Dear design office,

We make joint modules for a large manufacturer of robot kits. We need a standard-size digital servo for the joints, 50,000 a year. Our customer reopens the price every January, so please aim at 9 euros ex works, with room to give back a few percent each year.

It has to stall at no less than 30 kg·cm and run at 375 degrees a second on 7.4 V, drawing at most 29 W. The supply runs from 4.8 to 7.4 V. Pulses of 500 to 2500 µs command 180 degrees of travel. It must hold 4 kg on a 25 mm arm for as long as the robot stands there. We pack the arm loose. Children turn the joints by hand past the working range with the power off, and nothing may break. Free play at the output must stay under 1.5 degrees.

The frames exist already, in two halves that close round the servo. The opening is 41 × 20.5 mm, and below it 15 mm are free at the output end for the lead. Screws sit on 48.5 × 10 mm and need 4.5 mm holes. The output axis is 10.5 mm from the middle of that pattern, toward the lead. Above the frame there is 22 mm between the side cheeks, 60 mm of length and 18 mm of height to the tip of the output. Below it there is 33 mm. The arms fit the usual 25-tooth, 5.9 mm spline with an M3 screw, and our controller takes a three-way JR plug.

The robots are used outdoors, so we ask for IP54 and −20 to +60 °C. Keep it under 85 g with its lead, since each joint carries the next.

You build small geared drives. We know that your tools for plastic mouldings open in one straight line, with no side cores, and that assembly is by hand with simple presses. Please work within that.

Kind regards,
Purchasing, joint modules

---

**Between torque and speed**

30 kg·cm is 2.94 N·m. On the 25 mm arm that is 2.94 / 0.025 = 118 N at the spline. The lasting load, 4 kg on the same arm, is 0.98 N·m.

The price points to a brushed motor. A brushless one needs three half-bridges and a rotor sensor where a brushed one needs four transistors. The opening is 20.5 mm wide, so with walls a 17 mm can is about the largest that fits. A bought one gives 15.2 mN·m at 4.1 A on 7.4 V. Behind the lead, fuse, bridge and shunt I count on 3.9 A and 14.5 mN·m, and on 17,350 rpm against the drag of the train.

Those figures nearly fix the ratio. With 0.76 efficiency over four greased meshes, torque needs at least 2.94 / (0.0145 × 0.76) = 267:1. Speed allows at most 17,350 × 6 / 375 = 277.6:1. I go to the upper end, because the friction is less certain than the motor's speed. 48/9 × 45/12 × 34/9 × 33/9 gives 277:1, so 3.05 N·m and 375 degrees a second.

A worm would give the ratio in fewer parts, but it locks, and a child turning the arm would then load its teeth until something broke. Three spur stages don't fit either. If the last stage is 33/9, the other two must each make about 8.7:1. That is a wheel of 78 teeth, 23.4 mm across at module 0.3, and the cheeks are 22 mm apart. So it is four spur stages.

**Four stages on four axes**

The motor stands at the end away from the output, pinion up. The first and third gears turn on one 2.5 mm pin at mid-length, and the second on a 1.5 mm pin almost directly above the motor. The train folds back and forth between them.

The output wheel is the tight one. Its axis is 9.7 mm from the end of a 40.4 mm body. With 33 teeth of module 0.5 its tips are at 8.5 mm radius, in a cavity of 8.7 mm at the joint, behind an end wall of about 1 mm. With 34 teeth the tips would be at 8.75 mm, in the wall.

The tips also reach over the first pinion. I turn the top 0.6 mm of that pinion down to 3.4 mm, which clears them by 0.3 mm sideways.

The second pin and the motor pinion want the same place. A hollow hood on the gear deck covers the pinion and carries the pin, and the first wheel reaches the pinion through a window in the hood. The second wheel is shaped like a hat and turns over the hood.

At stall the last mesh carries 2.94 / 0.00825 = 356 N. Over a 4.5 mm face of module 0.5 that is 158 MPa before the form factor. I estimate about 585 MPa at the roots, still to be tested. Brass won't carry that, so the last three stages are 16MnCr5, case-hardened at the teeth. The first wheel sees only about 11 N, or 37 MPa before the form factor. Hard-anodised 7075 yields at about 500; its fatigue is to be tested. The motor pinion is 42CrMo4.

The output shaft itself can be free-cutting brass, which is quick to turn, tap and broach. It is weakest at the groove under the spline, 5.3 mm outside and 3 mm inside, where stall gives 112 MPa in shear. Half-hard bar yields at about 180, but the arm's bending, the notch and fatigue are still to be worked out. The steel output wheel is pressed on a hexagon.

**What the output leans on**

Tooth force and arm load together put up to 350 N on the upper bearing and 250 N on the lower, with the arm's load taken near the top of the spline. The two peaks don't coincide: with 350 N above, the lower one carries about 147 N. Plain bushes are cheaper, but at friction 0.1 they would then eat 0.1 × (350 × 3 + 147 × 2.5) = 142 N·mm, or 0.14 N·m, and I have only 0.11 to spare. So I buy two open ball bearings: a 686 in the top cover, rated 440 N static, and a 685 in the deck, rated 280 N. Shielded ones are 5 mm wide, and the O-ring above already keeps dirt out.

The upper end of the centre pin pushes about 260 N across the case. Two 1 mm webs tie its boss to the side walls of the cover.

The potentiometer sits under the output shaft and is driven directly by a slot in its foot, so it reads past all the gear play. It has no end stops and neither has the train, so the arm can be turned right round.

**A case that takes the heat**

Holding 4 kg takes 0.98 / (277 × 0.76) = 4.7 mN·m at the motor, about 1.26 A through 1.8 Ω, so nearly 3 W. A moulded wall 1.4 mm thick round the can would cost about 13 K by itself and keep the heat at one end. The middle case is therefore aluminium, with the motor bedded in silicone in a bore 0.1 mm larger in radius. Milled from solid it would mostly become chips. From a hollow extrusion, sawn to length, only the ends need milling: a rebate for the deck above, and room for the board below.

The two covers and the deck are PA6-GF30 mouldings. At 50,000 a year the tools pay, and every shape is drawn so that the tool opens straight. Even the hood's window is made where the two halves of the tool shut against each other on 3 degree faces. Bushes are turned brass, and dowel pins, bearings, screws and seals are bought.

A 0.6 mm cord ring lies in a 0.43 mm gland at each joint. The 6 × 1 O-ring is squeezed to about 0.85 mm round the shaft, and the lead is bonded into a rubber grommet that catches behind the end wall. The case screws pass outside the rings.

**Wires and building order**

The deck is built up first with its bush, second pin, lower bearing, motor and potentiometer, then lowered into the case and held by two screws. The first gear slides in under the hood before the centre pin goes through it. The second gear, output and third gear follow from above, then the top cover with its bearing and bushes.

The board goes in from below. Its two motor wires and three potentiometer wires are soldered with the board still outside, so the potentiometer's wires have slack that lies in a loop round a foam pad. The pad presses the board onto four posts of the bottom cover. Four M2 × 32 screws from below clamp the whole stack, and undoing them opens both covers for service.

**Against the brief**

- Stall torque: not shown with the winding at 20 °C, since 3.05 against 2.94 N·m rests on an estimated friction, to be tested. Missed with the winding at 60 °C: its resistance is about 16% higher, which leaves about 2.65 N·m. The motor must give the same torque per amp at a lower winding resistance, to be worked out for the winding's heat after a long hold at +60 °C. It may be dearer, and longer within the 3.8 mm still free and its share of the last 5 g, and the controller must then limit the current at 20 °C too.
- Speed: 17,350 × 6 / 277 = 376 against 375 degrees a second is almost no margin on an estimated drag, so it is open. The drag must be measured before the new motor is chosen.
- Power: not proven at 20 °C; 7.4 × 3.9 = 28.9 W has almost no margin and hangs on estimated resistances. At −20 °C the winding's resistance is about 16% lower, so the controller must limit the current to 3.9 A; to be tested.
- 4.8 to 7.4 V, pulse range and 180 degrees: to be tested once the firmware is written.
- 4 kg held for good: the torque is there, the cooling is in doubt. At 10 W/m²K, 3 W over the outside's 70 cm² is about 40 K, so the case nears 100 °C at +60 °C, and the winding is hotter. The new motor must be worked out for that, then tested.
- Turning by hand: there is no stop to break, but a hard jerk spins the rotor up through 277:1, and its inertia loads the teeth, to which the electrical brake below will add; that load is to be calculated before release, then tested. The track covers 330 degrees, and in its gap the firmware must keep the motor off until someone turns the arm out of it.
- Free play: likely but not settled, to be measured. The teeth give 0.46 degrees and the pins about 0.25. With every centre distance 0.06 mm too long it comes to about 1.15 against 1.5, to which the tolerances of the teeth must be added.
- Frame: met. The body is 40.4 × 20 mm in 41 × 20.5, the tabs span 54 of 60 mm, and it stands 16.3 of 18 mm above the frame and 29.2 of 33 mm below. The grommet stands out 5.7 of 15 mm. Hole pattern, axis, spline and plug are as asked.
- IP54 and −20 to +60 °C: to be tested.
- Mass: 68 g was the first estimate; the parts as drawn add up to about 75 g, or 80 g with lead and plug. The 5 g left must also cover the board's components, grease, glue and the new motor, so 85 g is unconfirmed; to be added up and weighed.
- Price: not costed, so neither the 9 euros nor the yearly few percent is secured; to be costed before release. The brushed motor, the extruded case, the brass shaft and the straight-pull tools serve it; a dearer winding, the brake and the fuse count against it.

Some weak spots stay open. The lower bearing has only about a tenth in hand at 2.94 N·m, and about 8% if the servo reaches 3.05; the load of a jerk must be added. The case wall outside the seal gland is 0.25 mm at the ends; if it dents, the body must grow into the 0.6 mm free in the opening.

There is no brake or stop input, so the arm can sink when power goes, and the host must cut the supply. With children at the joints I can't leave it so. When the supply goes, the motor must be braked electrically, which slows the sinking arm but can't hold it, and gently enough that a child turning the joint doesn't overload the teeth. Whether one setting does both is to be tested. Against a shorted bridge the board needs a slow 5 A fuse. It carries the 3.9 A of a stall, and its resistance of about 0.015 Ω costs just under 1% of the torque. After one second at stall the controller must cut the current back to 1.3 A, which still holds the 4 kg; a heavier load then sinks.

I haven't put the other motor, the electrical brake or the fuse into the model that follows, and all three hold up its release.

design.py (build123d, millimetres) builds the pieces and their assembly, and ends with product, the parts list, where each made piece names the folder of its shop programs. Its other words: bodies: what moves as one, the first standing still; joins: how the copies of a body hold; joints: a tree, each at 0 in the pose drawn; flexible: thin and springy; couples: gears, screws, belts and cables; cables: drawn only; order: each copy with the way it comes from, and how far; show: about six seconds of the product at work; stands: false if it is held, hung or bolted down; mounted: what a wall, door or bench holds; in_place: wound, tied or threaded where it sits; yearly: how many are made in a year; spec: the ratings, loads, sizes and flows of such a product; drives: what moves each axis; tools: tool points with their payload; tolerances: datums, sizes and fits that matter, by piece. Part 1 of 2:

FILE: design.py
"""Standard-size digital servo: 30 kg cm, 180 degrees, 4.8 to 7.4 V."""

import math
from collections import namedtuple

from build123d import *


# Case
LENGTH, WIDTH, HEIGHT, CORNER_R = 40.4, 20, 45.5, 1
BOTTOM_H, MIDDLE_H = 2.4, 24.9
JOINT_Z = BOTTOM_H + MIDDLE_H
OUTPUT_X = 10.5
SCREW_X, SCREW_Y, SCREW_HOLE = 17.9, 7.8, 2.2
DRAFT, INNER_DRAFT, SHUT_DRAFT = 1, 0.5, 3
OVAL_R, SPIGOT_R, RIM_R = 8.7, 8.64, 8.67  # oval register of the case, the bottom cover's lip and the deck's rim
GLAND_R, GLAND_DEPTH, CORD = 9.45, 0.43, 0.6

# Top cover, from its joint face
HOUSE_H, HOUSE_R, EDGE_R = 11.7, 0.7, 0.3
TAB_SPAN, TAB_LIFT, TAB_T, TAB_R = 54, 1.9, 2.5, 1.5
MOUNT_X, MOUNT_Y, MOUNT_D, MOUNT_SLOT = 24.25, 5, 4.5, 2.8  # standard servo mount, 48.5 x 10
RIB_W, RIB_H, RIB_L, RIB_R, RIB_SINK = 1.3, 2.9, 6.3, 0.5, 0.5
EJECTOR_X, EJECTOR_D, EJECTOR_DEPTH = 23.1, 4, 0.1
PLATEAU_X, PLATEAU_R, PLATEAU_H = -9.4, 7.8, 1.4
BOSS_R, STEP_R, STEP_H, SHAFT_HOLE, BLEND_R = 8, 5.7, 0.7, 6.3, 0.2
PLATEAU_TOP = HOUSE_H + PLATEAU_H
COVER_H = PLATEAU_TOP + 2 * STEP_H
LABEL_R, LABEL_BITE_R, LABEL_CORNER, LABEL_T, LABEL_PLAY = 6.4, 11.7, 0.8, 0.2, 0.15
ROOF, VAULT_R = 1.2, 6.7
WEB_X, CROSS_WEB_T, PILASTER_Y, PILASTER_LIFT = 1.6, 1, 7.9, 0.45  # two webs tie the centre pin's boss to the side walls
PILOT_D, PILOT_DEPTH = 1.7, 10.5

# Bottom cover
RECESS, RECESS_R, RECESS_DEPTH = 4.6, 2.2, 1.4
DIMPLE_R, DIMPLE_DEPTH, GATE_D, GATE_Z = 3, 0.35, 1, 0.2
FLOOR, LIP_H, LIP_IN_R = 1.2, 0.7, 7.5
REST_D, RESTS = 1.8, [(x, side * y) for x, y in ((1.7, 7.3), (15.2, 5.7)) for side in (-1, 1)]  # posts that carry the board
LIP_GAP_L = 6.6  # the lip is left out on both sides of the motor

# Gear train: 48/9 x 45/12 x 34/9 x 33/9 = 277:1
PRESSURE_ANGLE, SHIFT, TOPPING = 20, 0.5, 0.1  # the pinions' tips are turned down to keep a land
THINNING, LAST_THINNING = 0.03, 0.02  # off each tooth: 0.45 degrees at the output, and about 0.25 more from the pins' play
HARD_COAT = 0.025  # anodised on the first wheel: half of it grows out of each flank, so its teeth are cut this much thinner
Gear = namedtuple("Gear", "module teeth shift face thinning", defaults=[THINNING])
MOTOR_PINION, FIRST_WHEEL = Gear(0.3, 9, SHIFT, 2), Gear(0.3, 48, -SHIFT, 1, THINNING + HARD_COAT)
FIRST_PINION, SECOND_WHEEL = Gear(0.3, 12, 0.6, 2.2), Gear(0.3, 45, -0.43, 1.2)  # shifted out to the third stage's centre distance
# The second pinion runs on above its wheel, so that the resultant of its gear's tooth forces lies within the bore
SECOND_PINION, THIRD_WHEEL = Gear(0.4, 9, SHIFT, 5.1), Gear(0.4, 34, -SHIFT, 3)
THIRD_PINION, OUTPUT_WHEEL = Gear(0.5, 9, SHIFT, 5, LAST_THINNING), Gear(0.5, 33, -SHIFT, 4.5, LAST_THINNING)


def centres(pinion, wheel):
    return pinion.module * (pinion.teeth + wheel.teeth) / 2


def tip_r(gear):
    return gear.module * (gear.teeth / 2 + 1 + gear.shift - (TOPPING if gear.shift > 0 else 0))


def root_r(gear):
    return gear.module * (gear.teeth / 2 - 1.25 + gear.shift)


CENTRE_X = OUTPUT_X - centres(THIRD_PINION, OUTPUT_WHEEL)
SECOND_X = CENTRE_X - centres(SECOND_PINION, THIRD_WHEEL)
MOTOR_X = CENTRE_X - centres(MOTOR_PINION, FIRST_WHEEL)
CENTRE_PIN, CENTRE_PIN_L, SECOND_PIN, SECOND_PIN_L = 2.5, 16, 1.5, 12
RUN_PLAY, PRESS, LIGHT_PRESS, END_PLAY, GEAR_GAP = 0.03, 0.03, 0.012, 0.25, 0.5
PIN_PLAY, BUSH_PLAY = 0.015, 0.01  # in the bores, since the pins are bought m6
SMALL_STUB, THIRD_STUB = 3.8, 4.8  # bores of the wheels, which take the pinions' shortened teeth
STUB_ROOT_PLAY = 0.1  # the third wheel centres on the stubs' tips, and clears their roots and flanks
TIP_RELIEF_D, TIP_RELIEF_L = 3.4, 0.6  # the first pinion's upper end is turned down, and clears the output wheel's tips over its end play
HAT_D, HAT_BORE, HAT_ROOF = 9.2, 7.4, 3
Bush = namedtuple("Bush", "bore outside length")
DECK_BUSH = Bush(CENTRE_PIN - LIGHT_PRESS, 5, 1.7)
CENTRE_BUSH, SECOND_BUSH = Bush(CENTRE_PIN + BUSH_PLAY, 5, 2.8), Bush(SECOND_PIN + BUSH_PLAY, 4, 1.2)  # in the top cover
FLANGE_LIP, FLANGE_T, BUSH_ROOM, BUSH_MOUTH = 0.5, 0.3, 0.1, 0.1
LEAD_IN = 0.2

# Gear deck, from its underside
DECK_Z, DECK_T, RIM_H, LOW_RIM_H, RIM_T, RIM_LEAD_IN = 22.8, 1.8, 6, 4.75, 0.9, 0.3
HOOD_R, HOOD_H, POST_R, POST_H, PINION_ROOM_R = 3.4, 3, 2.2, 4.8, 2.1
DECK_SCREW_X, DECK_SCREW_Y, MOTOR_SCREW_Y = 0.3, 6, 5.2
SMALL_SCREW, SMALL_PITCH, SMALL_L, SMALL_HEAD, SMALL_HOLE, SMALL_SINK = 1.6, 0.35, 4, 3, 1.8, 0.2
SEAT_FLOOR, SEAT_WALL, SEAT_LEDGE, SEAT_RELIEF = 1, 1.1, 0.9, 0.2
PIN_STOP_W, MOTOR_GAP = 6, 0.2
KEY_L, KEY_T, KEY_H = 8, 1.4, 6
POT_SCREW_X, POT_SCREW_L, POT_BOSS_D, POT_PILOT, POT_CLAMP_GAP = 3.3, 5, 3.2, 1.3, 0.05

# Heights of the gears
DECK_TOP = DECK_Z + DECK_T
FIRST_Z = DECK_TOP + FLANGE_T
SECOND_Z = FIRST_Z + FIRST_WHEEL.face + GEAR_GAP
THIRD_Z = FIRST_Z + FIRST_WHEEL.face + FIRST_PINION.face
THIRD_WHEEL_Z = THIRD_Z + THIRD_PINION.face
TRAIN_TOP = THIRD_WHEEL_Z + THIRD_WHEEL.face
HAT_TOP = THIRD_WHEEL_Z - GEAR_GAP
HAT_H = HAT_TOP - SECOND_Z
SECOND_STUB_L = HAT_TOP - DECK_TOP - POST_H
CENTRE_BOSS_Z = TRAIN_TOP + END_PLAY + FLANGE_T
SECOND_BOSS_Z = HAT_TOP + SECOND_PINION.face + END_PLAY + FLANGE_T
MOTOR_PINION_Z = FIRST_Z + FIRST_WHEEL.face + END_PLAY - MOTOR_PINION.face
CENTRE_PIN_Z, SECOND_PIN_Z = DECK_Z, SECOND_Z + 1

# Output shaft, its wheel and its bearings
Bearing = namedtuple("Bearing", "bore outside width")
UPPER, LOWER = Bearing(6, 13, 3.5), Bearing(5, 11, 3)  # open 686 and 685 (618/6 and 618/5): C0 440 and 280 N, against 350 and 250 N at stall on a 25 mm arm
UPPER_Z, LOWER_Z = TRAIN_TOP + GEAR_GAP, DECK_TOP - LOWER.width
OUTPUT_WHEEL_Z = THIRD_Z
JOURNAL_D, OUTPUT_END_PLAY = UPPER.bore - 0.008, 0.2  # g6: the top cover slides its bearing over the shaft
SEAT_TOP, HUB_TOP = UPPER_Z + UPPER.width, UPPER_Z - OUTPUT_END_PLAY
NECK_D, HUB_D = 5.7, 6.6  # shoulders for the inner rings
HEX_FLATS, HEX_R, HEX_PRESS = 5.8, 0.5, 0.06  # the hardened wheel sizes the brass flats as it is pressed on
SEAL_CORD, SEAL_ROOM_D, SEAL_ROOM_H = 1, 7.7, 1.15
SEAL_LEAD_D, SEAL_LEAD_L = 5.7, 0.4  # a 20 degree cone leads the seal from the spline onto the journal
SPLINE_TEETH, SPLINE_D, SPLINE_ROOT, SPLINE_LAND = 25, 5.9, 5.35, 0.08  # standard 25T servo spline, with 90 degree V teeth
SPLINE_L, SPLINE_CHAMFER = 3.9, 0.6
RELIEF_D, RELIEF_W = 5.3, 0.4  # the broaches run out into a groove just inside the cover
ARM_SCREW, ARM_PITCH, ARM_THREAD_L, ARM_DRILL_L, ARM_SINK = 3, 0.5, 5.5, 7.5, 4  # M3 for the arm's screw
SLOT_L, SLOT_W, SLOT_R, SLOT_DEPTH, SLOT_LEAD_IN = 3.6, 1.5, 0.6, 2.5, 0.3  # drives the potentiometer

# Motor and potentiometer
MOTOR_D, MOTOR_L, MOTOR_SHAFT, MOTOR_BOSS_D, MOTOR_BOSS_H, TERMINAL_Y, TERMINAL_H = 17, 20, 1.5, 5, 1, 5, 1.1
MOTOR_PINION_BORE = MOTOR_SHAFT - 0.02  # a press fit on the h6 shaft
POT_W, POT_H, POT_SHAFT, POT_COLLAR, POT_LUG_X, POT_LUG_PITCH = 11, 6, 3, 6, 2.8, 2
BLADE_PRESS, BLADE_H = 0.04, 2  # the plastic blade is tight in the slot, and meets it once the journal is 1 into its bearing
POT_Z = LOWER_Z - SEAT_FLOOR
KEY_Y = (POT_W + KEY_T) / 2

# Inside of the middle case
BORE_R, BAY_R, BAY_X, BAY_CORNER, THROAT_W = 8.6, 8.2, 2.4, 1.5, 8
BOARD_ROOM_H, LIP_ROOM_H, TAP_DEPTH, TAP_DRILL_DEPTH = 13, 1, 3.5, 5

# Board and pad
BOARD_T, BOARD_R, BOARD_X, BOARD_CORNER = 1, 8.35, 0.3, 1
PAD_X, PAD_L, PAD_W, PAD_T, PAD_SQUEEZE = 9.5, 4, 5, 6, 0.3
BOARD_TOP = POT_Z - POT_H - PAD_T * (1 - PAD_SQUEEZE)
BOARD_Z = BOARD_TOP - BOARD_T
LEAD_HOLE_X, LEAD_HOLE_PITCH, LEAD_DRILL = 13.3, 2.4, 1
MOTOR_HOLE_X, MOTOR_HOLE_Y, MOTOR_DRILL = 2, 3.6, 0.8
POT_HOLE_X, POT_DRILL = 16.7, 0.6
LOOP_R, LOOP_PITCH, LOOP_LIFT = 5.4, 0.8, 2.1  # the slack of the potentiometer's wires lies round the pad

# Grommet, lead and plug
WIRE_D, WEB_T, LEAD_LIFT = 1.35, 0.7, 1.6
COLLAR_W, COLLAR_H, COLLAR_L, COLLAR_R = 6.8, 3.5, 1.5, 0.25
NOSE_W, NOSE_TIP_W, NOSE_H, NOSE_TIP_H, GROMMET_L = 6.2, 5.6, 3, 2.9, 5.7
NOTCH_W, NOTCH_H, CATCH_W, CATCH_H, CATCH_L = 5.8, 3.2, 8, 4.5, 2.8
NECK_SQUEEZE, WIRE_GRIP = 0.3, 0.1  # 15% of the rubber round the lead, and the passage under size
COIL_CENTRE, COIL_YAW, COIL_TILT = (34.9, -0.3, 16.3), 9, 30
COIL_A, COIL_B, COIL_TURNS = 13.4, 10.2, 4.5
PLUG_L, PLUG_W, PLUG_T, PLUG_GRIP_L, PLUG_PITCH = 14, 7.8, 2.6, 4.7, 2.54  # JR receiver socket
TIE_L, TIE_W, TIE_T, TIE_BAND, TIE_CORE = 10, 5.8, 0.6, 1.6, 0.6
CASE_SCREW, CASE_SCREW_L, CASE_HEAD_D, CASE_HEAD_H = 2, 32, 3.2, 1

UP = (Align.CENTER, Align.CENTER, Align.MIN)
DOWN = (Align.CENTER, Align.CENTER, Align.MAX)
CORNERS = [(sx * SCREW_X, sy * SCREW_Y) for sx in (1, -1) for sy in (-1, 1)]
DECK_SCREWS = [(DECK_SCREW_X, side * DECK_SCREW_Y) for side in (-1, 1)]
MOTOR_SCREWS = [(MOTOR_X, side * MOTOR_SCREW_Y) for side in (-1, 1)]


def level(z):
    return Plane.XY.offset(z)


def polar(r, angle):
    return r * math.cos(angle), r * math.sin(angle)


def edges_at(builder, z):
    return builder.edges().filter_by(Plane.XY).filter_by_position(Axis.Z, z - 0.001, z + 0.001)


def oval(r, z=0, left=-OUTPUT_X):
    """A slot from `left` to the output axis."""
    with BuildSketch(level(z)) as sketch:
        with Locations(((left + OUTPUT_X) / 2, 0)):
            SlotCenterToCenter(OUTPUT_X - left, 2 * r)
    return sketch.sketch


def teeth(gear, z=0, outside=None):
    """Involute teeth, the first on +X; `outside` shortens them to stubs."""
    alpha = math.radians(PRESSURE_ANGLE)
    pitch_r = gear.module * gear.teeth / 2
    base, root, tip = pitch_r * math.cos(alpha), root_r(gear), outside / 2 if outside else tip_r(gear)
    thickness = gear.module * (math.pi / 2 + 2 * gear.shift * math.tan(alpha)) - gear.thinning

    def half(r):
        roll = math.acos(min(base / r, 1))
        return thickness / (2 * pitch_r) + math.tan(alpha) - alpha - math.tan(roll) + roll

    foot, step = max(base, root), 2 * math.pi / gear.teeth
    radii = [foot + (tip - foot) * f for f in (0, 0.15, 0.4, 0.7, 1)]
    with BuildSketch(level(z)) as sketch:
        with BuildLine():
            for k in range(gear.teeth):
                at = k * step
                for side in (-1, 1):
                    Spline([polar(r, at + side * half(r)) for r in radii])
                    if foot > root:
                        Line(polar(root, at + side * half(foot)), polar(foot, at + side * half(foot)))
                ThreePointArc(polar(tip, at - half(tip)), polar(tip, at), polar(tip, at + half(tip)))
                ThreePointArc(polar(root, at + half(foot)), polar(root, at + step / 2), polar(root, at + step - half(foot)))
        make_face()
    return sketch.sketch


def label_outline(grow=0, z=0):
    with BuildSketch(level(z)) as sketch:
        add(oval(LABEL_R + grow, left=PLATEAU_X))
        with Locations((OUTPUT_X, 0)):
            Circle(LABEL_BITE_R - grow, mode=Mode.SUBTRACT)
        fillet(sketch.vertices().group_by(Axis.X)[-1], LABEL_CORNER + grow)
    return sketch.sketch


def make_top_cover():
    ceiling, vault = HOUSE_H - ROOF, PLATEAU_TOP - ROOF
    centre_boss, second_boss, seat_floor = CENTRE_BOSS_Z - JOINT_Z, SECOND_BOSS_Z - JOINT_Z, SEAT_TOP - JOINT_Z
    with BuildPart() as cover:
        with BuildSketch(level(TAB_LIFT)):
            RectangleRounded(LENGTH, WIDTH, HOUSE_R)
        extrude(amount=HOUSE_H - TAB_LIFT, taper=DRAFT)
        fillet(cover.edges().group_by(Axis.Z)[-1], EDGE_R)
        with BuildSketch():
            RectangleRounded(LENGTH, WIDTH, CORNER_R)
        extrude(amount=TAB_LIFT)

        # Mounting tabs with open holes, a rib on each and the ejector's mark below
        with BuildPart() as tabs:
            with BuildSketch(level(TAB_LIFT)):
                RectangleRounded(TAB_SPAN, WIDTH, TAB_R)
            extrude(amount=TAB_T, taper=DRAFT)
            fillet(tabs.edges().group_by(Axis.Z)[-1], BLEND_R)
        with BuildSketch(level(TAB_LIFT)):
            with GridLocations(2 * MOUNT_X, 2 * MOUNT_Y, 2, 2):
                Circle(MOUNT_D / 2)
            with GridLocations(TAB_SPAN, 2 * MOUNT_Y, 2, 2):
                Rectangle(MOUNT_D, MOUNT_SLOT)
        extrude(amount=TAB_T, mode=Mode.SUBTRACT)
        tab_top = TAB_LIFT + TAB_T
        fillet([edge for edge in edges_at(cover, tab_top) if edge.geom_type == GeomType.CIRCLE and abs(edge.radius - MOUNT_D / 2) < 0.01], BLEND_R)
        with BuildSketch(Plane.XZ):
            wall = LENGTH / 2 - (TAB_T + EDGE_R) * math.tan(math.radians(DRAFT))
            with Locations((wall, tab_top), (-wall, tab_top)):
                Rectangle(2 * EDGE_R, 2 * EDGE_R)
            with Locations((wall + EDGE_R, tab_top + EDGE_R), (-wall - EDGE_R, tab_top + EDGE_R)):
                Circle(EDGE_R, mode=Mode.SUBTRACT)
        extrude(amount=WIDTH / 2 - HOUSE_R, both=True)
        with BuildPart(mode=Mode.PRIVATE) as rib:
            root = LENGTH / 2 - EDGE_R
            toe, sunk = root + RIB_L, tab_top - RIB_SINK
            with BuildSketch(Plane.XZ):
                Polygon((root, TAB_LIFT + RIB_SINK), (toe, TAB_LIFT + RIB_SINK), (toe, sunk), (root, tab_top + RIB_H), align=None)
            extrude(amount=RIB_W / 2, both=True)
            fillet(rib.edges().sort_by(SortBy.LENGTH)[-2:], RIB_R)
        with PolarLocations(0, 2):
            add(rib.part)
        with Locations(level(TAB_LIFT)), GridLocations(2 * EJECTOR_X, 0, 2, 1):
            Cylinder(EJECTOR_D / 2, EJECTOR_DEPTH, align=UP, mode=Mode.SUBTRACT)

        # Plateau, the two round steps and the label's recess
        extrude(oval(PLATEAU_R, HOUSE_H, PLATEAU_X), amount=PLATEAU_H)
        fillet(cover.edges().group_by(Axis.Z)[-1], EDGE_R)
        for r, top in ((BOSS_R, PLATEAU_TOP + STEP_H), (STEP_R, COVER_H)):
            with Locations((OUTPUT_X, 0, HOUSE_H)):
                Cylinder(r, top - HOUSE_H, align=UP)
            fillet(cover.edges().group_by(Axis.Z)[-1], BLEND_R)
        fillet(cover.faces().filter_by(Plane.XY).filter_by_position(Axis.Z, HOUSE_H, HOUSE_H)[0].inner_wires()[0].edges(), EDGE_R)
        extrude(label_outline(LABEL_PLAY, PLATEAU_TOP), amount=-LABEL_T / 2, mode=Mode.SUBTRACT)

        # Gear room, with a boss for the bearing and one for each pin bush
        extrude(oval(OVAL_R), amount=ceiling, taper=INNER_DRAFT, mode=Mode.SUBTRACT)
        chamfer(cover.faces().sort_by(Axis.Z)[0].inner_wires()[0].edges(), 0.1)
        extrude(oval(VAULT_R, ceiling, PLATEAU_X), amount=vault - ceiling, mode=Mode.SUBTRACT)
        with BuildSketch(level(centre_boss)) as bosses:
            with Locations((OUTPUT_X, 0)):
                Circle(UPPER.outside / 2 + SEAT_WALL)
                Rectangle(CROSS_WEB_T, 2 * OVAL_R)
            with Locations((CENTRE_X, 0)):
                Circle(CENTRE_BUSH.outside / 2 + SEAT_WALL)
                with GridLocations(2 * WEB_X, 0, 2, 1):
                    Rectangle(CROSS_WEB_T, 2 * OVAL_R)
        extrude(amount=ceiling - centre_boss)
        extrude(bosses.sketch & oval(VAULT_R + 0.5, centre_boss), amount=vault - centre_boss, dir=(0, 0, 1))
        with BuildSketch(level(second_boss)):
            with Locations((SECOND_X, 0)):
                Circle(SECOND_BUSH.outside / 2 + SEAT_WALL)
                Rectangle(CENTRE_X - SECOND_X, SEAT_WALL, align=(Align.MIN, Align.CENTER))
        extrude(amount=vault - second_boss)

        # The centre webs run down the side walls and key into the deck's rim
        with BuildSketch(level(PILASTER_LIFT)):
            with Locations((CENTRE_X, 0)), GridLocations(2 * WEB_X, PILASTER_Y + OVAL_R + 0.3, 2, 2):
                Rectangle(CROSS_WEB_T - 0.2, OVAL_R + 0.3 - PILASTER_Y)
        extrude(amount=centre_boss - PILASTER_LIFT, taper=-INNER_DRAFT)

        # Seats of the upper bearing, the shaft seal and the bushes
        with Locations((OUTPUT_X, 0, centre_boss)):
            Cylinder((UPPER.outside - PRESS) / 2, seat_floor - centre_boss, align=UP, mode=Mode.SUBTRACT)
            Cone(UPPER.outside / 2 + LEAD_IN, (UPPER.outside - PRESS) / 2, 0.3, align=UP, mode=Mode.SUBTRACT)
        with Locations((OUTPUT_X, 0, seat_floor)):
            Cylinder(UPPER.outside / 2 - 2 * SEAT_LEDGE, SEAT_RELIEF, align=UP, mode=Mode.SUBTRACT)
            Cylinder(SEAL_ROOM_D / 2, SEAL_ROOM_H, align=UP, mode=Mode.SUBTRACT)
            Cone(SEAL_ROOM_D / 2 + 0.3, SEAL_ROOM_D / 2, 2 * SEAT_RELIEF, align=UP, mode=Mode.SUBTRACT)
            Cylinder(SHAFT_HOLE / 2, COVER_H, align=UP, mode=Mode.SUBTRACT)
        for x, face, size in ((CENTRE_X, centre_boss, CENTRE_BUSH), (SECOND_X, second_boss, SECOND_BUSH)):
            with Locations((x, 0, face)):
                Cylinder(size.outside / 2, size.length + BUSH_ROOM, align=UP, mode=Mode.SUBTRACT)
        with Locations(*CORNERS):
            Cone(PILOT_D / 2, PILOT_D / 2 - PILOT_DEPTH * math.tan(math.radians(INNER_DRAFT)), PILOT_DEPTH, align=UP, mode=Mode.SUBTRACT)
            Cone(SCREW_HOLE / 2, PILOT_D / 2 - 0.05, 0.4, align=UP, mode=Mode.SUBTRACT)
    return cover.part


def middle_void(stock=0):
    """The hollow of the extrusion: motor bore, throat between the two screw lobes, potentiometer bay."""
    with BuildSketch() as void:
        with Locations((OUTPUT_X, 0)):
            Circle(BAY_R)
        with Locations(((BAY_X + OUTPUT_X) / 2, 0)):
            Rectangle(OUTPUT_X - BAY_X, 2 * BAY_R)
        Rectangle(2 * BAY_X + 4, THROAT_W)
        with Locations((MOTOR_X, 0)):
            Circle(BORE_R - stock)
        fillet([v for v in void.vertices() if abs(v.X - BAY_X) < 0.01], BAY_CORNER)
        fillet([v for v in void.vertices() if v.X < 0 and abs(abs(v.Y) - THROAT_W / 2) < 0.01], 1)
    return void.sketch


def make_middle_case():
    seat = DECK_Z - BOTTOM_H
    with BuildPart() as case:
        with BuildSketch():
            RectangleRounded(LENGTH, WIDTH, CORNER_R)
            add(middle_void(), mode=Mode.SUBTRACT)
            with Locations(*CORNERS):
                Circle(SCREW_HOLE / 2, mode=Mode.SUBTRACT)
        extrude(amount=MIDDLE_H)

        # From above: the deck's rebate, its two tapped holes and the seal's gland
        extrude(oval(OVAL_R, seat), amount=MIDDLE_H - seat, mode=Mode.SUBTRACT)
        extrude(oval(GLAND_R, MIDDLE_H), amount=-GLAND_DEPTH, mode=Mode.SUBTRACT)
        with Locations(level(seat)), Locations(*DECK_SCREWS):
            Cylinder(SMALL_SCREW / 2, TAP_DEPTH, align=DOWN, mode=Mode.SUBTRACT)
            Cylinder((SMALL_SCREW - SMALL_PITCH) / 2, TAP_DRILL_DEPTH, align=DOWN, mode=Mode.SUBTRACT)

        # From below: room for the board, the cover's lip, the seal and the grommet
        extrude(oval(BORE_R, left=MOTOR_X), amount=BOARD_ROOM_H, mode=Mode.SUBTRACT)
        extrude(oval(OVAL_R), amount=LIP_ROOM_H, mode=Mode.SUBTRACT)
        extrude(oval(GLAND_R), amount=GLAND_DEPTH, mode=Mode.SUBTRACT)
        with Locations((LENGTH / 2, 0)):
            Box(2 * CATCH_L, NOTCH_W, NOTCH_H, align=UP, mode=Mode.SUBTRACT)
    return case.part


def make_bottom_cover():
    with BuildPart() as cover:
        with BuildSketch():
            RectangleRounded(LENGTH, WIDTH, CORNER_R)
        extrude(amount=BOTTOM_H)
        with BuildSketch():
            with GridLocations(LENGTH, WIDTH, 2, 2):
                RectangleRounded(2 * RECESS, 2 * RECESS, RECESS_R)
        extrude(amount=RECESS_DEPTH, mode=Mode.SUBTRACT)
        with Locations(*CORNERS):
            Cylinder(SCREW_HOLE / 2, BOTTOM_H, align=UP, mode=Mode.SUBTRACT)
        with Locations((0, 0, DIMPLE_DEPTH - DIMPLE_R)):
            Sphere(DIMPLE_R, mode=Mode.SUBTRACT)
        with Locations((0, 0, GATE_Z)):
            Cylinder(GATE_D / 2, DIMPLE_DEPTH, align=UP)

        # The lip locates the cover and carries the seal. It runs on under the grommet at the gland's depth, and clears the motor
        extrude(oval(SPIGOT_R, BOTTOM_H), amount=LIP_H)
        chamfer(cover.edges().group_by(Axis.Z)[-1], LEAD_IN)
        extrude(oval(LIP_IN_R, FLOOR), amount=BOTTOM_H + LIP_H, mode=Mode.SUBTRACT)
        with Locations((LENGTH / 2, 0, BOTTOM_H + GLAND_DEPTH)):
            Box(2 * CATCH_L + 2, CATCH_W + 0.4, LIP_H, align=UP, mode=Mode.SUBTRACT)
        with Locations((MOTOR_X, 0, BOTTOM_H)):
            Cylinder(MOTOR_D / 2 + MOTOR_GAP, LIP_H, align=UP, mode=Mode.SUBTRACT)
            Box(LIP_GAP_L, WIDTH, LIP_H, align=UP, mode=Mode.SUBTRACT)
        with Locations((MOTOR_X, 0, FLOOR)):
            Cylinder(MOTOR_D / 2 - MOTOR_GAP, BOTTOM_H, align=UP, mode=Mode.SUBTRACT)

        # Four posts carry the board where it has no parts
        with BuildSketch(level(FLOOR)):
            with Locations(*RESTS):
                Circle(REST_D / 2)
        extrude(amount=BOARD_Z - FLOOR, taper=INNER_DRAFT)
    return cover.part


def hood():
    """The boss over the motor pinion, before its window is opened."""
    with BuildPart() as boss:
        with BuildSketch(level(DECK_T)):
            with Locations((SECOND_X, 0)):
                Circle(HOOD_R)
        extrude(amount=HOOD_H, taper=SHUT_DRAFT)
        extrude(boss.faces().sort_by(Axis.Z)[0], amount=DECK_T)
    return boss.part


def make_gear_deck():
    window_top, joint, seat, pot = SECOND_Z - DECK_Z, JOINT_Z - DECK_Z, LOWER_Z - DECK_Z, POT_Z - DECK_Z
    with BuildPart() as deck:
        extrude(oval(RIM_R, joint), amount=joint, dir=(0, 0, -1), taper=INNER_DRAFT)
        extrude(oval(RIM_R, joint), amount=RIM_H - joint)
        chamfer(deck.edges().group_by(Axis.Z)[-1], RIM_LEAD_IN)
        extrude(oval(RIM_R - RIM_T, DECK_T), amount=RIM_H, mode=Mode.SUBTRACT)

        # The rim locates the top cover. It is low under the output wheel, and notched for the cover's webs
        with BuildSketch(level(LOW_RIM_H)):
            with Locations((OUTPUT_X, 0)):
                Rectangle(OVAL_R + 1, WIDTH)
                Rectangle(WIDTH, WIDTH, align=(Align.MIN, Align.CENTER))
            with Locations((CENTRE_X, 0)):
                Rectangle(2 * WEB_X + CROSS_WEB_T - 0.1, WIDTH)
        extrude(amount=RIM_H, mode=Mode.SUBTRACT)

        # The second pin stands on a hood, through whose window the first wheel meets the motor pinion
        add(hood())
        with Locations((SECOND_X, 0, DECK_T + HOOD_H)):
            Cylinder(POST_R, POST_H - HOOD_H, align=UP)
        with Locations((SECOND_X, 0, SECOND_PIN_Z - DECK_Z)):
            Cylinder((SECOND_PIN - LIGHT_PRESS) / 2, POST_H, align=UP, mode=Mode.SUBTRACT)
        with BuildPart(mode=Mode.SUBTRACT):
            add(hood())
            with Locations((CENTRE_X, 0)):
                Cylinder(tip_r(FIRST_WHEEL) + GEAR_GAP, window_top, align=UP, mode=Mode.INTERSECT)
        with Locations((MOTOR_X, 0)):
            Cylinder(PINION_ROOM_R, window_top, align=UP, mode=Mode.SUBTRACT)
            Cylinder(MOTOR_BOSS_D / 2 + 0.02, MOTOR_BOSS_H + 0.2, align=UP, mode=Mode.SUBTRACT)

        # Seats of the deck bush and the lower bearing; beside the motor a pad under the bush stops the centre pin
        with Locations((MOTOR_X + MOTOR_D / 2 + MOTOR_GAP, 0)):
            Box(OUTPUT_X - CENTRE_X, PIN_STOP_W, SEAT_FLOOR, align=(Align.MIN, Align.CENTER, Align.MAX))
        with Locations((CENTRE_X, 0, DECK_T)):
            Cylinder(DECK_BUSH.outside / 2, DECK_T, align=DOWN, mode=Mode.SUBTRACT)
        with Locations((OUTPUT_X, 0)):
            Cylinder(LOWER.outside / 2 + SEAT_WALL, -pot, align=DOWN)
            Cylinder(POT_COLLAR / 2 + 0.03, -pot, align=DOWN, mode=Mode.SUBTRACT)
        with Locations((OUTPUT_X, 0, seat)):
            Cylinder(LOWER.outside / 2 - SEAT_LEDGE, SEAT_RELIEF, align=DOWN, mode=Mode.SUBTRACT)
        with Locations((OUTPUT_X, 0, DECK_T)):
            Cylinder((LOWER.outside - PRESS) / 2, LOWER.width, align=DOWN, mode=Mode.SUBTRACT)
            Cone((LOWER.outside - PRESS) / 2, LOWER.outside / 2 + LEAD_IN, 0.3, align=DOWN, mode=Mode.SUBTRACT)

        # The potentiometer wedges between two drafted ribs, and a screw in the boss clamps it
        with BuildSketch(level(pot)):
            with Locations((OUTPUT_X, KEY_Y), (OUTPUT_X, -KEY_Y)):
                RectangleRounded(KEY_L, KEY_T, 0.3)
        extrude(amount=-pot)
        with BuildSketch(level(pot)):
            with Locations((OUTPUT_X, KEY_Y), (OUTPUT_X, -KEY_Y)):
                RectangleRounded(KEY_L, KEY_T, 0.3)
        extrude(amount=KEY_H, dir=(0, 0, -1), taper=INNER_DRAFT)
        boss_h = POT_H - pot - POT_CLAMP_GAP
        with BuildSketch():
            with Locations((POT_SCREW_X, 0)):
                Circle(POT_BOSS_D / 2)
        extrude(amount=boss_h, dir=(0, 0, -1), taper=INNER_DRAFT)
        with Locations((POT_SCREW_X, 0, -boss_h)):
            Cylinder(POT_PILOT / 2, POT_SCREW_L + 1, align=UP, mode=Mode.SUBTRACT)
        with Locations(level(DECK_T)), Locations(*DECK_SCREWS, *MOTOR_SCREWS):
            CounterSinkHole(SMALL_HOLE / 2, SMALL_HEAD / 2 + SMALL_SINK, DECK_T, 90)
    return deck.part


def hex_bore():
    with BuildSketch() as sketch:
        RegularPolygon(HEX_FLATS / 2, 6, major_radius=False)
        fillet(sketch.vertices(), HEX_R)
    return sketch.sketch


def spline_outline():
    """Straight V teeth with a land at tip and root, the first on +X."""
    step, tip, root = 2 * math.pi / SPLINE_TEETH, SPLINE_LAND / SPLINE_D, SPLINE_LAND / SPLINE_ROOT
    tooth = ((SPLINE_D, -tip), (SPLINE_D, tip), (SPLINE_ROOT, step / 2 - root), (SPLINE_ROOT, step / 2 + root))
    return [polar(d / 2, k * step + angle) for k in range(SPLINE_TEETH) for d, angle in tooth]


def make_output_shaft():
    top, wheel_z, seat_z = HEIGHT - LOWER_Z, OUTPUT_WHEEL_Z - LOWER_Z, HUB_TOP - LOWER_Z
    relief_z = top - SPLINE_L - RELIEF_W
    with BuildPart() as shaft:
        with BuildSketch(Plane.XZ):
            Polygon((0, 0), (LOWER.bore / 2 - LEAD_IN, 0), (LOWER.bore / 2, 0.3), (LOWER.bore / 2, LOWER.width),
                    (NECK_D / 2, LOWER.width), (NECK_D / 2, wheel_z), (HUB_D / 2, wheel_z + (HUB_D - NECK_D) / 2), (HUB_D / 2, seat_z),
                    (JOURNAL_D / 2, seat_z), (JOURNAL_D / 2, relief_z - SEAL_LEAD_L), (SEAL_LEAD_D / 2, relief_z), (RELIEF_D / 2, relief_z),
                    (RELIEF_D / 2, top - SPLINE_L), (SPLINE_D / 2, top - SPLINE_L),
                    (SPLINE_D / 2, top - SPLINE_CHAMFER), (SPLINE_D / 2 - SPLINE_CHAMFER, top), (0, top), align=None)
        revolve(axis=Axis.Z)
        with BuildSketch(level(wheel_z)):
            Circle(HUB_D)
            RegularPolygon((HEX_FLATS + HEX_PRESS) / 2, 6, major_radius=False, mode=Mode.SUBTRACT)
        extrude(amount=OUTPUT_WHEEL.face, mode=Mode.SUBTRACT)
        with BuildSketch(level(top)):
            Circle(SPLINE_D)
            Polygon(*spline_outline(), align=None, mode=Mode.SUBTRACT)
        extrude(amount=-SPLINE_L, mode=Mode.SUBTRACT)
        with Locations((0, 0, top)):
            CounterSinkHole(ARM_SCREW / 2, ARM_SINK / 2, ARM_THREAD_L, 90)
            Hole((ARM_SCREW - ARM_PITCH) / 2, ARM_DRILL_L)
        with BuildSketch():
            RectangleRounded(SLOT_L, SLOT_W, SLOT_R)
        extrude(amount=SLOT_DEPTH, mode=Mode.SUBTRACT)
        chamfer(shaft.faces().sort_by(Axis.Z)[0].inner_wires()[0].edges(), SLOT_LEAD_IN)
    return shaft.part


def make_output_wheel():
    with BuildPart() as wheel:
        extrude(teeth(OUTPUT_WHEEL), amount=OUTPUT_WHEEL.face)
        extrude(hex_bore(), amount=OUTPUT_WHEEL.face, mode=Mode.SUBTRACT)
    return wheel.part


def pinion(gear, stub_d, stub_l, pin):
    """Full teeth above z = 0; below it they are turned down to stubs that are pressed into the wheel."""
    with BuildPart() as part:
        extrude(teeth(gear, -stub_l), amount=stub_l + gear.face)
        with BuildSketch():
            Circle(tip_r(gear) + 1)
            Circle((stub_d + PRESS) / 2, mode=Mode.SUBTRACT)
        extrude(amount=-stub_l, mode=Mode.SUBTRACT)
        with BuildSketch(Plane.XZ):
            Polygon((stub_d / 2 - 0.15, -stub_l), (stub_d / 2 + 0.15, -stub_l), (stub_d / 2 + 0.15, 0.45 - stub_l), align=None)
        revolve(axis=Axis.Z, mode=Mode.SUBTRACT)
        Hole((pin + PIN_PLAY) / 2)
    return part.part


def make_first_pinion():
    with BuildPart() as part:
        add(pinion(FIRST_PINION, SMALL_STUB, FIRST_WHEEL.face, CENTRE_PIN))
        with BuildSketch(level(FIRST_PINION.face)):
            Circle(tip_r(FIRST_PINION) + 1)
            Circle(TIP_RELIEF_D / 2, mode=Mode.SUBTRACT)
        extrude(amount=-TIP_RELIEF_L, mode=Mode.SUBTRACT)
    return part.part


def make_second_pinion():
    return pinion(SECOND_PINION, SMALL_STUB, SECOND_STUB_L, SECOND_PIN)


def make_third_pinion():
    return pinion(THIRD_PINION, THIRD_STUB, THIRD_WHEEL.face, CENTRE_PIN)


def make_motor_pinion():
    with BuildPart() as part:
        extrude(teeth(MOTOR_PINION), amount=MOTOR_PINION.face)
        Hole(MOTOR_PINION_BORE / 2)
    return part.part


def make_first_wheel():
    with BuildPart() as wheel:
        extrude(teeth(FIRST_WHEEL), amount=FIRST_WHEEL.face)
        Hole(SMALL_STUB / 2)
    return wheel.part


def make_second_wheel():
    with BuildPart() as wheel:
        extrude(teeth(SECOND_WHEEL), amount=SECOND_WHEEL.face)
        Cylinder(HAT_D / 2, HAT_H, align=UP)
        Cylinder(HAT_BORE / 2, HAT_H - HAT_ROOF, align=UP, mode=Mode.SUBTRACT)
        Hole(SMALL_STUB / 2)
    return wheel.part


def stub_bore():
    """The third wheel's broached bore: the pinion's stub teeth, with play at their flanks and roots."""
    with BuildSketch() as bore:
        add(teeth(THIRD_PINION._replace(thinning=0), outside=THIRD_STUB))
        Circle(root_r(THIRD_PINION) + STUB_ROOT_PLAY)
    return bore.sketch


def make_third_wheel():
    mouth = THIRD_STUB / 2 + LEAD_IN
    with BuildPart() as wheel:
        extrude(teeth(THIRD_WHEEL), amount=THIRD_WHEEL.face)
        extrude(stub_bore(), amount=THIRD_WHEEL.face, mode=Mode.SUBTRACT)
        Cone(mouth, 0, mouth, align=UP, mode=Mode.SUBTRACT)
    return wheel.part


def bush(size):
    """Flange above z = 0, shank below; the shank's knurl is drawn plain"""
    with BuildPart() as part:
        Cylinder((size.outside + PRESS) / 2, size.length, align=DOWN)
        chamfer(part.edges().group_by(Axis.Z)[0], LEAD_IN)
        Cylinder(size.outside / 2 + FLANGE_LIP, FLANGE_T, align=UP)
        with Locations((0, 0, FLANGE_T)):
            CounterSinkHole(size.bore / 2, size.bore / 2 + BUSH_MOUTH, None, 90)
    return part.part


def make_deck_bush():
    return bush(DECK_BUSH)


def make_centre_bush():
    return bush(CENTRE_BUSH)


def make_second_bush():
    return bush(SECOND_BUSH)


def lead_section():
    """The grommet's passage, for the three wires of the flat lead and the webs between them."""
    with BuildSketch(Plane.YZ) as section:
        with Locations((0, LEAD_LIFT)):
            Rectangle(2 * WIRE_D, WEB_T)
            with GridLocations(WIRE_D, 0, 3, 1):
                Circle((WIRE_D - WIRE_GRIP) / 2)
    return section.sketch


def make_grommet():
    """The case's end face is at x = 0."""
    axis = OUTPUT_X - LENGTH / 2
    with BuildPart() as grommet:
        with BuildSketch(Plane.YZ):
            with Locations((0, COLLAR_H / 2)):
                RectangleRounded(COLLAR_W, COLLAR_H, 0.4)
        extrude(amount=COLLAR_L)
        fillet(grommet.edges().group_by(Axis.X)[-1], COLLAR_R)
        for x, w, h in ((COLLAR_L - COLLAR_R, NOSE_W, NOSE_H), (GROMMET_L, NOSE_TIP_W, NOSE_TIP_H)):
            with BuildSketch(Plane.YZ.offset(x)):
                with Locations((0, LEAD_LIFT)):
                    RectangleRounded(w, h, 0.5)
        loft()
        fillet(grommet.edges().group_by(Axis.X)[-1], COLLAR_R)

        # Neck in the notch, catch behind the wall, and a rebate for the bottom cover's lip and seal
        Box(CATCH_L, NOTCH_W + NECK_SQUEEZE, NOTCH_H + NECK_SQUEEZE, align=(Align.MAX, Align.CENTER, Align.MIN))
        with BuildSketch():
            with Locations((-CATCH_L, 0)):
                Rectangle(CATCH_L, CATCH_W, align=(Align.MIN, Align.CENTER))
            with Locations((axis, 0)):
                Circle(BORE_R, mode=Mode.INTERSECT)
        extrude(amount=CATCH_H)
        with BuildSketch():
            with Locations((axis, 0)):
                Circle(GLAND_R)
        extrude(amount=GLAND_DEPTH, mode=Mode.SUBTRACT)
        extrude(lead_section(), amount=GROMMET_L, both=True, mode=Mode.SUBTRACT)
    return grommet.part


def make_label():
    with BuildPart() as label:
        extrude(label_outline(), amount=LABEL_T)
    return label.part


def make_insulating_pad():
    """Drawn at its free thickness; fitted, it presses the board onto the bottom cover's posts."""
    with BuildPart() as pad:
        with BuildSketch():
            RectangleRounded(PAD_L, PAD_W, 0.5)
        extrude(amount=PAD_T)
    return pad.part


LEAD_HOLES = [(LEAD_HOLE_X, k * LEAD_HOLE_PITCH) for k in (-1, 0, 1)]
MOTOR_HOLES = [(MOTOR_HOLE_X, side * MOTOR_HOLE_Y) for side in (-1, 1)]
POT_HOLES = [(POT_HOLE_X, k * POT_LUG_PITCH) for k in (-1, 0, 1)]


def make_control_board():
    with BuildPart() as board:
        with BuildSketch() as outline:
            with Locations((OUTPUT_X, 0)):
                Circle(BOARD_R)
                Rectangle(OUTPUT_X - BOARD_X, 2 * BOARD_R, align=(Align.MAX, Align.CENTER))
            fillet(outline.vertices().group_by(Axis.X)[0], BOARD_CORNER)
        extrude(amount=BOARD_T)
        for holes, drill in ((LEAD_HOLES, LEAD_DRILL), (MOTOR_HOLES, MOTOR_DRILL), (POT_HOLES, POT_DRILL)):
            with Locations(*holes):
                Hole(drill / 2)
    return board.part


# Bought parts

def make_motor():
    """Can, magnets and end cap; the front face is at z = 0."""
    with BuildPart() as motor:
        Cylinder(MOTOR_D / 2, MOTOR_L, align=DOWN)
        fillet(motor.edges().filter_by(GeomType.CIRCLE), 0.5)
        Cylinder(MOTOR_BOSS_D / 2, MOTOR_BOSS_H, align=UP)
        with Locations((0, 0, -MOTOR_L)):
            Cylinder(3, 1, align=DOWN)
            with GridLocations(0, 2 * TERMINAL_Y, 1, 2):
                Box(0.4, 1.6, TERMINAL_H, align=DOWN)
        with Locations((0, 0, -3.5)):
            Cylinder(6.2, MOTOR_L - 5, align=DOWN, mode=Mode.SUBTRACT)
        with Locations((0, 0, MOTOR_BOSS_H)):
            Cylinder((MOTOR_SHAFT + RUN_PLAY) / 2, MOTOR_L + 1.3, align=DOWN, mode=Mode.SUBTRACT)
        with GridLocations(0, 2 * MOTOR_SCREW_Y, 1, 2):
            Cylinder(SMALL_SCREW / 2, 3.2, align=DOWN, mode=Mode.SUBTRACT)
    return motor.part


def make_motor_rotor():
    with BuildPart() as rotor:
        with BuildSketch(level(-3.6)):
            Circle(6)
            with PolarLocations(5, 3):
                SlotOverall(5, 1.2, mode=Mode.SUBTRACT)
        extrude(amount=-11.5)
        with Locations((0, 0, -15.1)):
            Cylinder(2, 3.3, align=DOWN)
        with Locations((0, 0, -MOTOR_L)):
            Cylinder(MOTOR_SHAFT / 2, MOTOR_L + MOTOR_PINION_Z + MOTOR_PINION.face - DECK_Z, align=UP)
    return rotor.part


def make_potentiometer():
    """The face that lies on the deck is at z = 0."""
    with BuildPart() as pot:
        Box(POT_W, POT_W, POT_H, align=DOWN)
        chamfer(pot.edges().filter_by(Axis.Z), 1)
        Cylinder(POT_COLLAR / 2, SEAT_FLOOR - 0.2, align=UP)
        with Locations((0, 0, SEAT_FLOOR)):
            Cylinder((POT_SHAFT + RUN_PLAY) / 2, POT_H - 1, align=DOWN, mode=Mode.SUBTRACT)
        with Locations((POT_LUG_X, 0, -POT_H)), GridLocations(0, POT_LUG_PITCH, 1, 3):
            Box(0.3, 1, 1.2, align=DOWN)
    return pot.part


def make_potentiometer_shaft():
    foot = SEAT_FLOOR - 0.15
    with BuildPart() as shaft:
        with Locations((0, 0, foot)):
            Cylinder(POT_SHAFT / 2, POT_H - 1.2, align=DOWN)
        with BuildSketch(level(foot)):
            Circle(POT_SHAFT / 2)
            Rectangle(POT_SHAFT, SLOT_W + BLADE_PRESS, mode=Mode.INTERSECT)
        extrude(amount=SEAT_FLOOR + BLADE_H - foot)
        chamfer(shaft.edges().group_by(Axis.Z)[-1].filter_by(Axis.X), SLOT_LEAD_IN)
    return shaft.part


def inner_ring(size):
    with BuildPart() as ring:
        Cylinder(size.bore / 2 + 0.75, size.width, align=UP)
        Hole(size.bore / 2)
    return ring.part


def outer_ring(size):
    """Drawn as one with the balls and cage"""
    with BuildPart() as ring:
        Cylinder(size.outside / 2, size.width, align=UP)
        chamfer(ring.edges().filter_by(GeomType.CIRCLE), 0.1)
        Hole(size.bore / 2 + 0.78)
        with Locations((0, 0, 0), (0, 0, size.width)):
            Cylinder(size.outside / 2 - 0.8, 0.3, mode=Mode.SUBTRACT)
    return ring.part


def make_pin(d, length):
    with BuildPart() as pin:
        Cylinder(d / 2, length, align=UP)
        chamfer(pin.edges().filter_by(GeomType.CIRCLE), d / 10)
    return pin.part


def make_shaft_seal():
    with BuildPart() as seal:
        Torus((UPPER.bore + SEAL_ROOM_D) / 4, SEAL_CORD / 2)
    return seal.part


def make_case_seal():
    """A round cord ring, as it lies in its oval gland."""
    r = SPIGOT_R + CORD / 2 + 0.03
    with BuildPart() as seal:
        with BuildSketch(Plane.YZ):
            with Locations((r, 0)):
                Circle(CORD / 2)
        sweep(path=oval(r).wire())
    return seal.part


def cross_recess(top, span):
    with BuildPart() as recess:
        with BuildSketch(level(top)):
            Rectangle(span, span / 4)
            Rectangle(span / 4, span)
        extrude(amount=-span / 2)
        with Locations((0, 0, top)):
            Cone(span / 6, span / 2, span / 2, align=DOWN, mode=Mode.INTERSECT)
    return recess.part


def make_case_screw():
    with BuildPart() as screw:
        Cylinder(CASE_HEAD_D / 2, CASE_HEAD_H, align=UP)
        fillet(screw.edges().group_by(Axis.Z)[-1], 0.7)
        Cylinder(CASE_SCREW / 2, CASE_SCREW_L, align=DOWN)
        chamfer(screw.edges().group_by(Axis.Z)[0], 0.3)
        add(cross_recess(CASE_HEAD_H, 2), mode=Mode.SUBTRACT)
    return screw.part


def make_small_screw():
    with BuildPart() as screw:
        Cone(SMALL_SCREW / 2, SMALL_HEAD / 2, (SMALL_HEAD - SMALL_SCREW) / 2, align=DOWN)
        Cylinder(SMALL_SCREW / 2, SMALL_L, align=DOWN)
        add(cross_recess(0, 1.6), mode=Mode.SUBTRACT)
    return screw.part


def make_potentiometer_screw():
    with BuildPart() as screw:
        Cylinder(SMALL_HEAD / 2, 1.2, align=UP)
        fillet(screw.edges().group_by(Axis.Z)[-1], 0.5)
        Cylinder(2.6, 0.4, align=UP)
        Cylinder(SMALL_SCREW / 2, POT_SCREW_L, align=DOWN)
        add(cross_recess(1.2, 1.6), mode=Mode.SUBTRACT)
    return screw.part

def make_plug():
    """The wires enter at x = 0; the latches and their windows face -z."""
    along = (Align.MIN, Align.CENTER, Align.CENTER)
    with BuildPart() as plug:
        Box(PLUG_L, PLUG_W, PLUG_T, align=along)
        chamfer(plug.edges().filter_by(Axis.X).group_by(Axis.Z)[-1], 0.4)
        Box(PLUG_GRIP_L, PLUG_W + 0.3, PLUG_T + 0.1, align=along)
        with GridLocations(0, PLUG_PITCH, 1, 3):
            Box(PLUG_L - 1, 1.8, 1.7, align=along, mode=Mode.SUBTRACT)
            Box(PLUG_L, 0.9, 0.9, align=along, mode=Mode.SUBTRACT)
            with Locations((8, 0, -PLUG_T / 2)):
                Box(2.2, 1.8, 1, align=along, mode=Mode.SUBTRACT)
            with Locations((5.2, -0.8, -PLUG_T / 2), (5.2, 0.8, -PLUG_T / 2)):
                Box(3, 0.2, 1, align=along, mode=Mode.SUBTRACT)
    return plug.part


def make_plug_contact():
    """Folded strip with a crimp barrel and a lance, drawn as a block"""
    along = (Align.MIN, Align.CENTER, Align.CENTER)
    with BuildPart() as contact:
        with Locations((1, 0, 0)):
            Box(PLUG_L - 2, 1.8, 1.7, align=along)
            Box(4, WIRE_D, WIRE_D, align=along, mode=Mode.SUBTRACT)
        with Locations((7, 0, 0)):
            Box(PLUG_L, 0.64, 0.64, align=along, mode=Mode.SUBTRACT)
    return contact.part


def make_lead_tie():
    """A twist tie, drawn as a closed loop without its twisted ends"""
    with BuildSketch() as core:
        RectangleRounded(TIE_L - TIE_CORE / 2, TIE_W - TIE_CORE / 2, 2 - TIE_CORE / 4)
    with BuildPart() as tie:
        with BuildSketch():
            RectangleRounded(TIE_L, TIE_W, 2)
            RectangleRounded(TIE_L - 2 * TIE_T, TIE_W - 2 * TIE_T, 2 - TIE_T, mode=Mode.SUBTRACT)
        extrude(amount=TIE_BAND / 2, both=True)

        # The wire in its middle stands out as a bead
        with BuildSketch(Plane.YZ):
            with Locations((TIE_W / 2 - TIE_CORE / 4, 0)):
                Circle(TIE_CORE / 2)
        sweep(path=core.sketch.wire())
    return tie.part


# Places

def in_mesh(turn, gear, mate, bearing):
    """How far the mate is turned to mesh with a gear turned by `turn`, from which it lies toward `bearing`."""
    return (bearing + 180 + 180 / mate.teeth - (turn - bearing) * gear.teeth / mate.teeth) % (360 / mate.teeth)


THIRD_TURN = in_mesh(0, OUTPUT_WHEEL, THIRD_PINION, 180)
SECOND_TURN = in_mesh(THIRD_TURN, THIRD_WHEEL, SECOND_PINION, 180)
FIRST_TURN = in_mesh(SECOND_TURN, SECOND_WHEEL, FIRST_PINION, 0)
MOTOR_TURN = in_mesh(FIRST_TURN, FIRST_WHEEL, MOTOR_PINION, 180)
FLIP = Rot(180, 0, 0)
COIL = Pos(COIL_CENTRE) * Rot(0, 0, COIL_YAW) * Rot(0, -COIL_TILT, 0)  # the coil lies in its XZ plane
PLUG = COIL * Pos(-5.9, 0, -0.7) * Rot(0, -4, 0)
TIE = COIL * Pos(7.9, 0, -5.1) * Rot(0, 48, 0)
LEAD_Z = BOTTOM_H + LEAD_LIFT


def lead_wire(k):
    """Wire k of the flat lead (-1, 0, 1): from its hole in the board, through the grommet and round the coil to its contact."""
    y, end = k * WIRE_D, LENGTH / 2
    way = [((LEAD_HOLE_X, k * LEAD_HOLE_PITCH, BOARD_Z), (0, 0, -1)),
           ((LEAD_HOLE_X, k * (LEAD_HOLE_PITCH - 0.4), LEAD_Z + 4.2), (0, -0.15 * k, -1)),
           ((end - CATCH_L + 0.1, y, LEAD_Z), (1, 0, 0)),
           ((end + GROMMET_L, y, LEAD_Z), (1, 0, 0)),
           ((end + 13, y, LEAD_Z - 0.8), (1, 0.05, 0.15))]
    for step in range(-1, round(COIL_TURNS * 8) + 2):
        angle = math.radians(45 * step - 45)
        inward = WIRE_D * (step - 1) / 8 - 0.3
        a, b = COIL_A - inward, COIL_B - inward
        point = COIL * Pos(a * math.cos(angle), y, b * math.sin(angle))
        ahead = COIL * Pos(a * math.cos(angle) - a * math.sin(angle), y, b * math.sin(angle) + b * math.cos(angle))
        way.append((point.position, (ahead.position - point.position).normalized()))
    way[-1:] = [((PLUG * Pos(x, k * PLUG_PITCH, 0)).position, Plane(PLUG).x_dir) for x in (0, 4.9)]
    return way


def motor_wire(side):
    z = DECK_Z - MOTOR_L - 0.7
    return [((MOTOR_X + 0.2, side * TERMINAL_Y, z), (1, 0, 0)),
            ((MOTOR_HOLE_X - 3.5, side * TERMINAL_Y, z), (1, 0, 0)),
            ((MOTOR_HOLE_X, side * (TERMINAL_Y - 0.5), z + 3.5), (0, -0.2 * side, 1)),
            ((MOTOR_HOLE_X, side * MOTOR_HOLE_Y, BOARD_Z), (0, 0, 1))]


def pot_wire(k):
    """Wire k (-1, 0, 1) runs from its lug once round the pad to its hole: long enough to be soldered with the board outside the case."""
    r, y, z = LOOP_R - k * LOOP_PITCH, k * POT_LUG_PITCH, BOARD_TOP + LOOP_LIFT
    return [((OUTPUT_X + POT_LUG_X + 0.15, y, POT_Z - POT_H - 0.7), (0.5 - 0.5 * k, 1, 0)),
            ((PAD_X, r, z), (-1, 0, 0)),
            ((PAD_X - r, 0, z), (0, -1, 0)),
            ((PAD_X, -r, z), (1, 0, 0)),
            ((POT_HOLE_X - 1.6, y - 1.6, z), (1, 1, 0)),
            ((POT_HOLE_X, y, BOARD_TOP), (0, 0, -1))]


def cable(d, colour, way):
    return {"d": d, "finish": f"{colour} plastic", "through": [["case", list(point), list(heading)] for point, heading in way]}


if __name__ == "__main__":
    case_seal, case_screw = make_case_seal(), make_case_screw()
    small_screw, contact = make_small_screw(), make_plug_contact()
    assembly = Compound(children=[
        Pos(0, 0, BOTTOM_H) * make_middle_case(),  # Middle case-1
        Pos(0, 0, JOINT_Z) * make_top_cover(),  # Top cover-1
        Pos(0, 0, 0) * make_bottom_cover(),  # Bottom cover-1
        Pos(0, 0, DECK_Z) * make_gear_deck(),  # Gear deck-1
        Pos(0, 0, JOINT_Z + PLATEAU_TOP - LABEL_T / 2) * make_label(),  # Label-1
        Pos(OUTPUT_X, 0, LOWER_Z) * make_output_shaft(),  # Output shaft-1
        Pos(OUTPUT_X, 0, OUTPUT_WHEEL_Z) * make_output_wheel(),  # Output wheel-1
        Pos(CENTRE_X, 0, THIRD_WHEEL_Z) * Rot(0, 0, THIRD_TURN) * FLIP * make_third_pinion(),  # Third pinion-1
        Pos(CENTRE_X, 0, THIRD_WHEEL_Z) * Rot(0, 0, THIRD_TURN) * make_third_wheel(),  # Third wheel-1
        Pos(SECOND_X, 0, HAT_TOP) * Rot(0, 0, SECOND_TURN) * make_second_pinion(),  # Second pinion-1
        Pos(SECOND_X, 0, SECOND_Z) * Rot(0, 0, SECOND_TURN) * make_second_wheel(),  # Second wheel-1
        Pos(CENTRE_X, 0, FIRST_Z + FIRST_WHEEL.face) * Rot(0, 0, FIRST_TURN) * make_first_pinion(),  # First pinion-1
        Pos(CENTRE_X, 0, FIRST_Z) * Rot(0, 0, FIRST_TURN) * make_first_wheel(),  # First wheel-1
        Pos(MOTOR_X, 0, MOTOR_PINION_Z) * Rot(0, 0, MOTOR_TURN) * make_motor_pinion(),  # Motor pinion-1
        Pos(CENTRE_X, 0, CENTRE_PIN_Z) * make_pin(CENTRE_PIN, CENTRE_PIN_L),  # Centre pin-1
        Pos(SECOND_X, 0, SECOND_PIN_Z) * make_pin(SECOND_PIN, SECOND_PIN_L),  # Second pin-1
        Pos(CENTRE_X, 0, DECK_TOP) * make_deck_bush(),  # Deck bush-1
        Pos(CENTRE_X, 0, CENTRE_BOSS_Z) * FLIP * make_centre_bush(),  # Centre bush-1
        Pos(SECOND_X, 0, SECOND_BOSS_Z) * FLIP * make_second_bush(),  # Second bush-1
        Pos(OUTPUT_X, 0, UPPER_Z) * inner_ring(UPPER),  # Upper bearing inner ring-1
        Pos(OUTPUT_X, 0, UPPER_Z) * outer_ring(UPPER),  # Upper bearing outer ring-1
        Pos(OUTPUT_X, 0, LOWER_Z) * inner_ring(LOWER),  # Lower bearing inner ring-1
        Pos(OUTPUT_X, 0, LOWER_Z) * outer_ring(LOWER),  # Lower bearing outer ring-1
        Pos(MOTOR_X, 0, DECK_Z) * make_motor(),  # Motor-1
        Pos(MOTOR_X, 0, DECK_Z) * make_motor_rotor(),  # Motor rotor-1
        Pos(OUTPUT_X, 0, POT_Z) * make_potentiometer(),  # Potentiometer-1
        Pos(OUTPUT_X, 0, POT_Z) * make_potentiometer_shaft(),  # Potentiometer shaft-1
        Pos(0, 0, BOARD_Z) * make_control_board(),  # Control board-1
        Pos(PAD_X, 0, BOARD_TOP - PAD_T * PAD_SQUEEZE / 2) * make_insulating_pad(),  # Insulating pad-1
        Pos(OUTPUT_X, 0, SEAT_TOP + SEAL_ROOM_H / 2) * make_shaft_seal(),  # Shaft seal-1
        Pos(0, 0, JOINT_Z - GLAND_DEPTH / 2) * case_seal,  # Case seal-1
        Pos(0, 0, BOTTOM_H + GLAND_DEPTH / 2) * case_seal,  # Case seal-2
        Pos(LENGTH / 2, 0, BOTTOM_H) * make_grommet(),  # Grommet-1
        *[Pos(x, y, RECESS_DEPTH) * FLIP * case_screw for x, y in CORNERS],  # Case screw
        *[Pos(x, y, DECK_TOP - SMALL_SINK) * small_screw for x, y in MOTOR_SCREWS + DECK_SCREWS],  # Deck screw
        Pos(POT_SCREW_X, 0, POT_Z - POT_H) * FLIP * make_potentiometer_screw(),  # Potentiometer screw-1
        PLUG * make_plug(),  # Plug-1
        *[PLUG * Pos(0, k * PLUG_PITCH, 0) * contact for k in (-1, 0, 1)],  # Plug contact
        TIE * make_lead_tie(),  # Lead tie-1
    ])


def thread(d, pitch, start, end, male=True):
    return {"male": male, "d": d, "pitch": pitch, "from": list(start), "to": list(end)}


def hinge(name, x, **more):
    return {"name": name, "type": "hinge", "on": "case", "moves": name, "at": [x, 0, THIRD_Z], "axis": [0, 0, 1], **more}


def put(*copies, way=1, travel=30):
    return {"put": list(copies), "from": [0, 0, way], "travel": travel}


MOTOR = "brushed DC motor 17 x 21, 7.4 V, 17800 rpm, stall 15.2 mN m at 4.1 A"
POT = "rotary potentiometer 5 kOhm, 330 deg, no end stops"
SOCKET = "JR servo plug, 3 crimp contacts at 2.54 mm, 3 A lasting, 5 A peak"
UPPER_NAME, LOWER_NAME = "ball bearing 686 open 6x13x3.5", "ball bearing 685 open 5x11x3"
BLACK, STEEL = "#2b2b2b plastic", "case-hardening steel 16MnCr5"

product = {
    "name": "30 kg cm digital servo, robot joint actuator",
    "yearly": 50000,
    "pieces": {
        "Middle case": {"folder": "middle_case", "material": "aluminium 6063-T6", "finish": "#e8202f anodised aluminium"},
        "Top cover": {"folder": "top_cover", "material": "PA6-GF30", "finish": BLACK},
        "Bottom cover": {"folder": "bottom_cover", "material": "PA6-GF30", "finish": BLACK},
        "Gear deck": {"folder": "gear_deck", "material": "PA6-GF30", "finish": BLACK},
        "Label": {"folder": "label", "material": "PET", "finish": "#f4564a plastic"},
        "Output shaft": {"folder": "output_shaft", "material": "brass C360", "finish": "brass"},
        "Output wheel": {"folder": "output_wheel", "material": STEEL, "finish": "steel"},
        "Third pinion": {"folder": "third_pinion", "material": STEEL, "finish": "steel"},
        "Third wheel": {"folder": "third_wheel", "material": STEEL, "finish": "steel"},
        "Second pinion": {"folder": "second_pinion", "material": STEEL, "finish": "steel"},
        "Second wheel": {"folder": "second_wheel", "material": STEEL, "finish": "steel"},
        "First pinion": {"folder": "first_pinion", "material": STEEL, "finish": "steel"},
        "First wheel": {"folder": "first_wheel", "material": "aluminium 7075-T6", "finish": "grey anodised aluminium"},
        "Motor pinion": {"folder": "motor_pinion", "material": "alloy steel 42CrMo4", "finish": "steel"},
        "Deck bush": {"folder": "deck_bush", "material": "brass C360", "finish": "brass"},
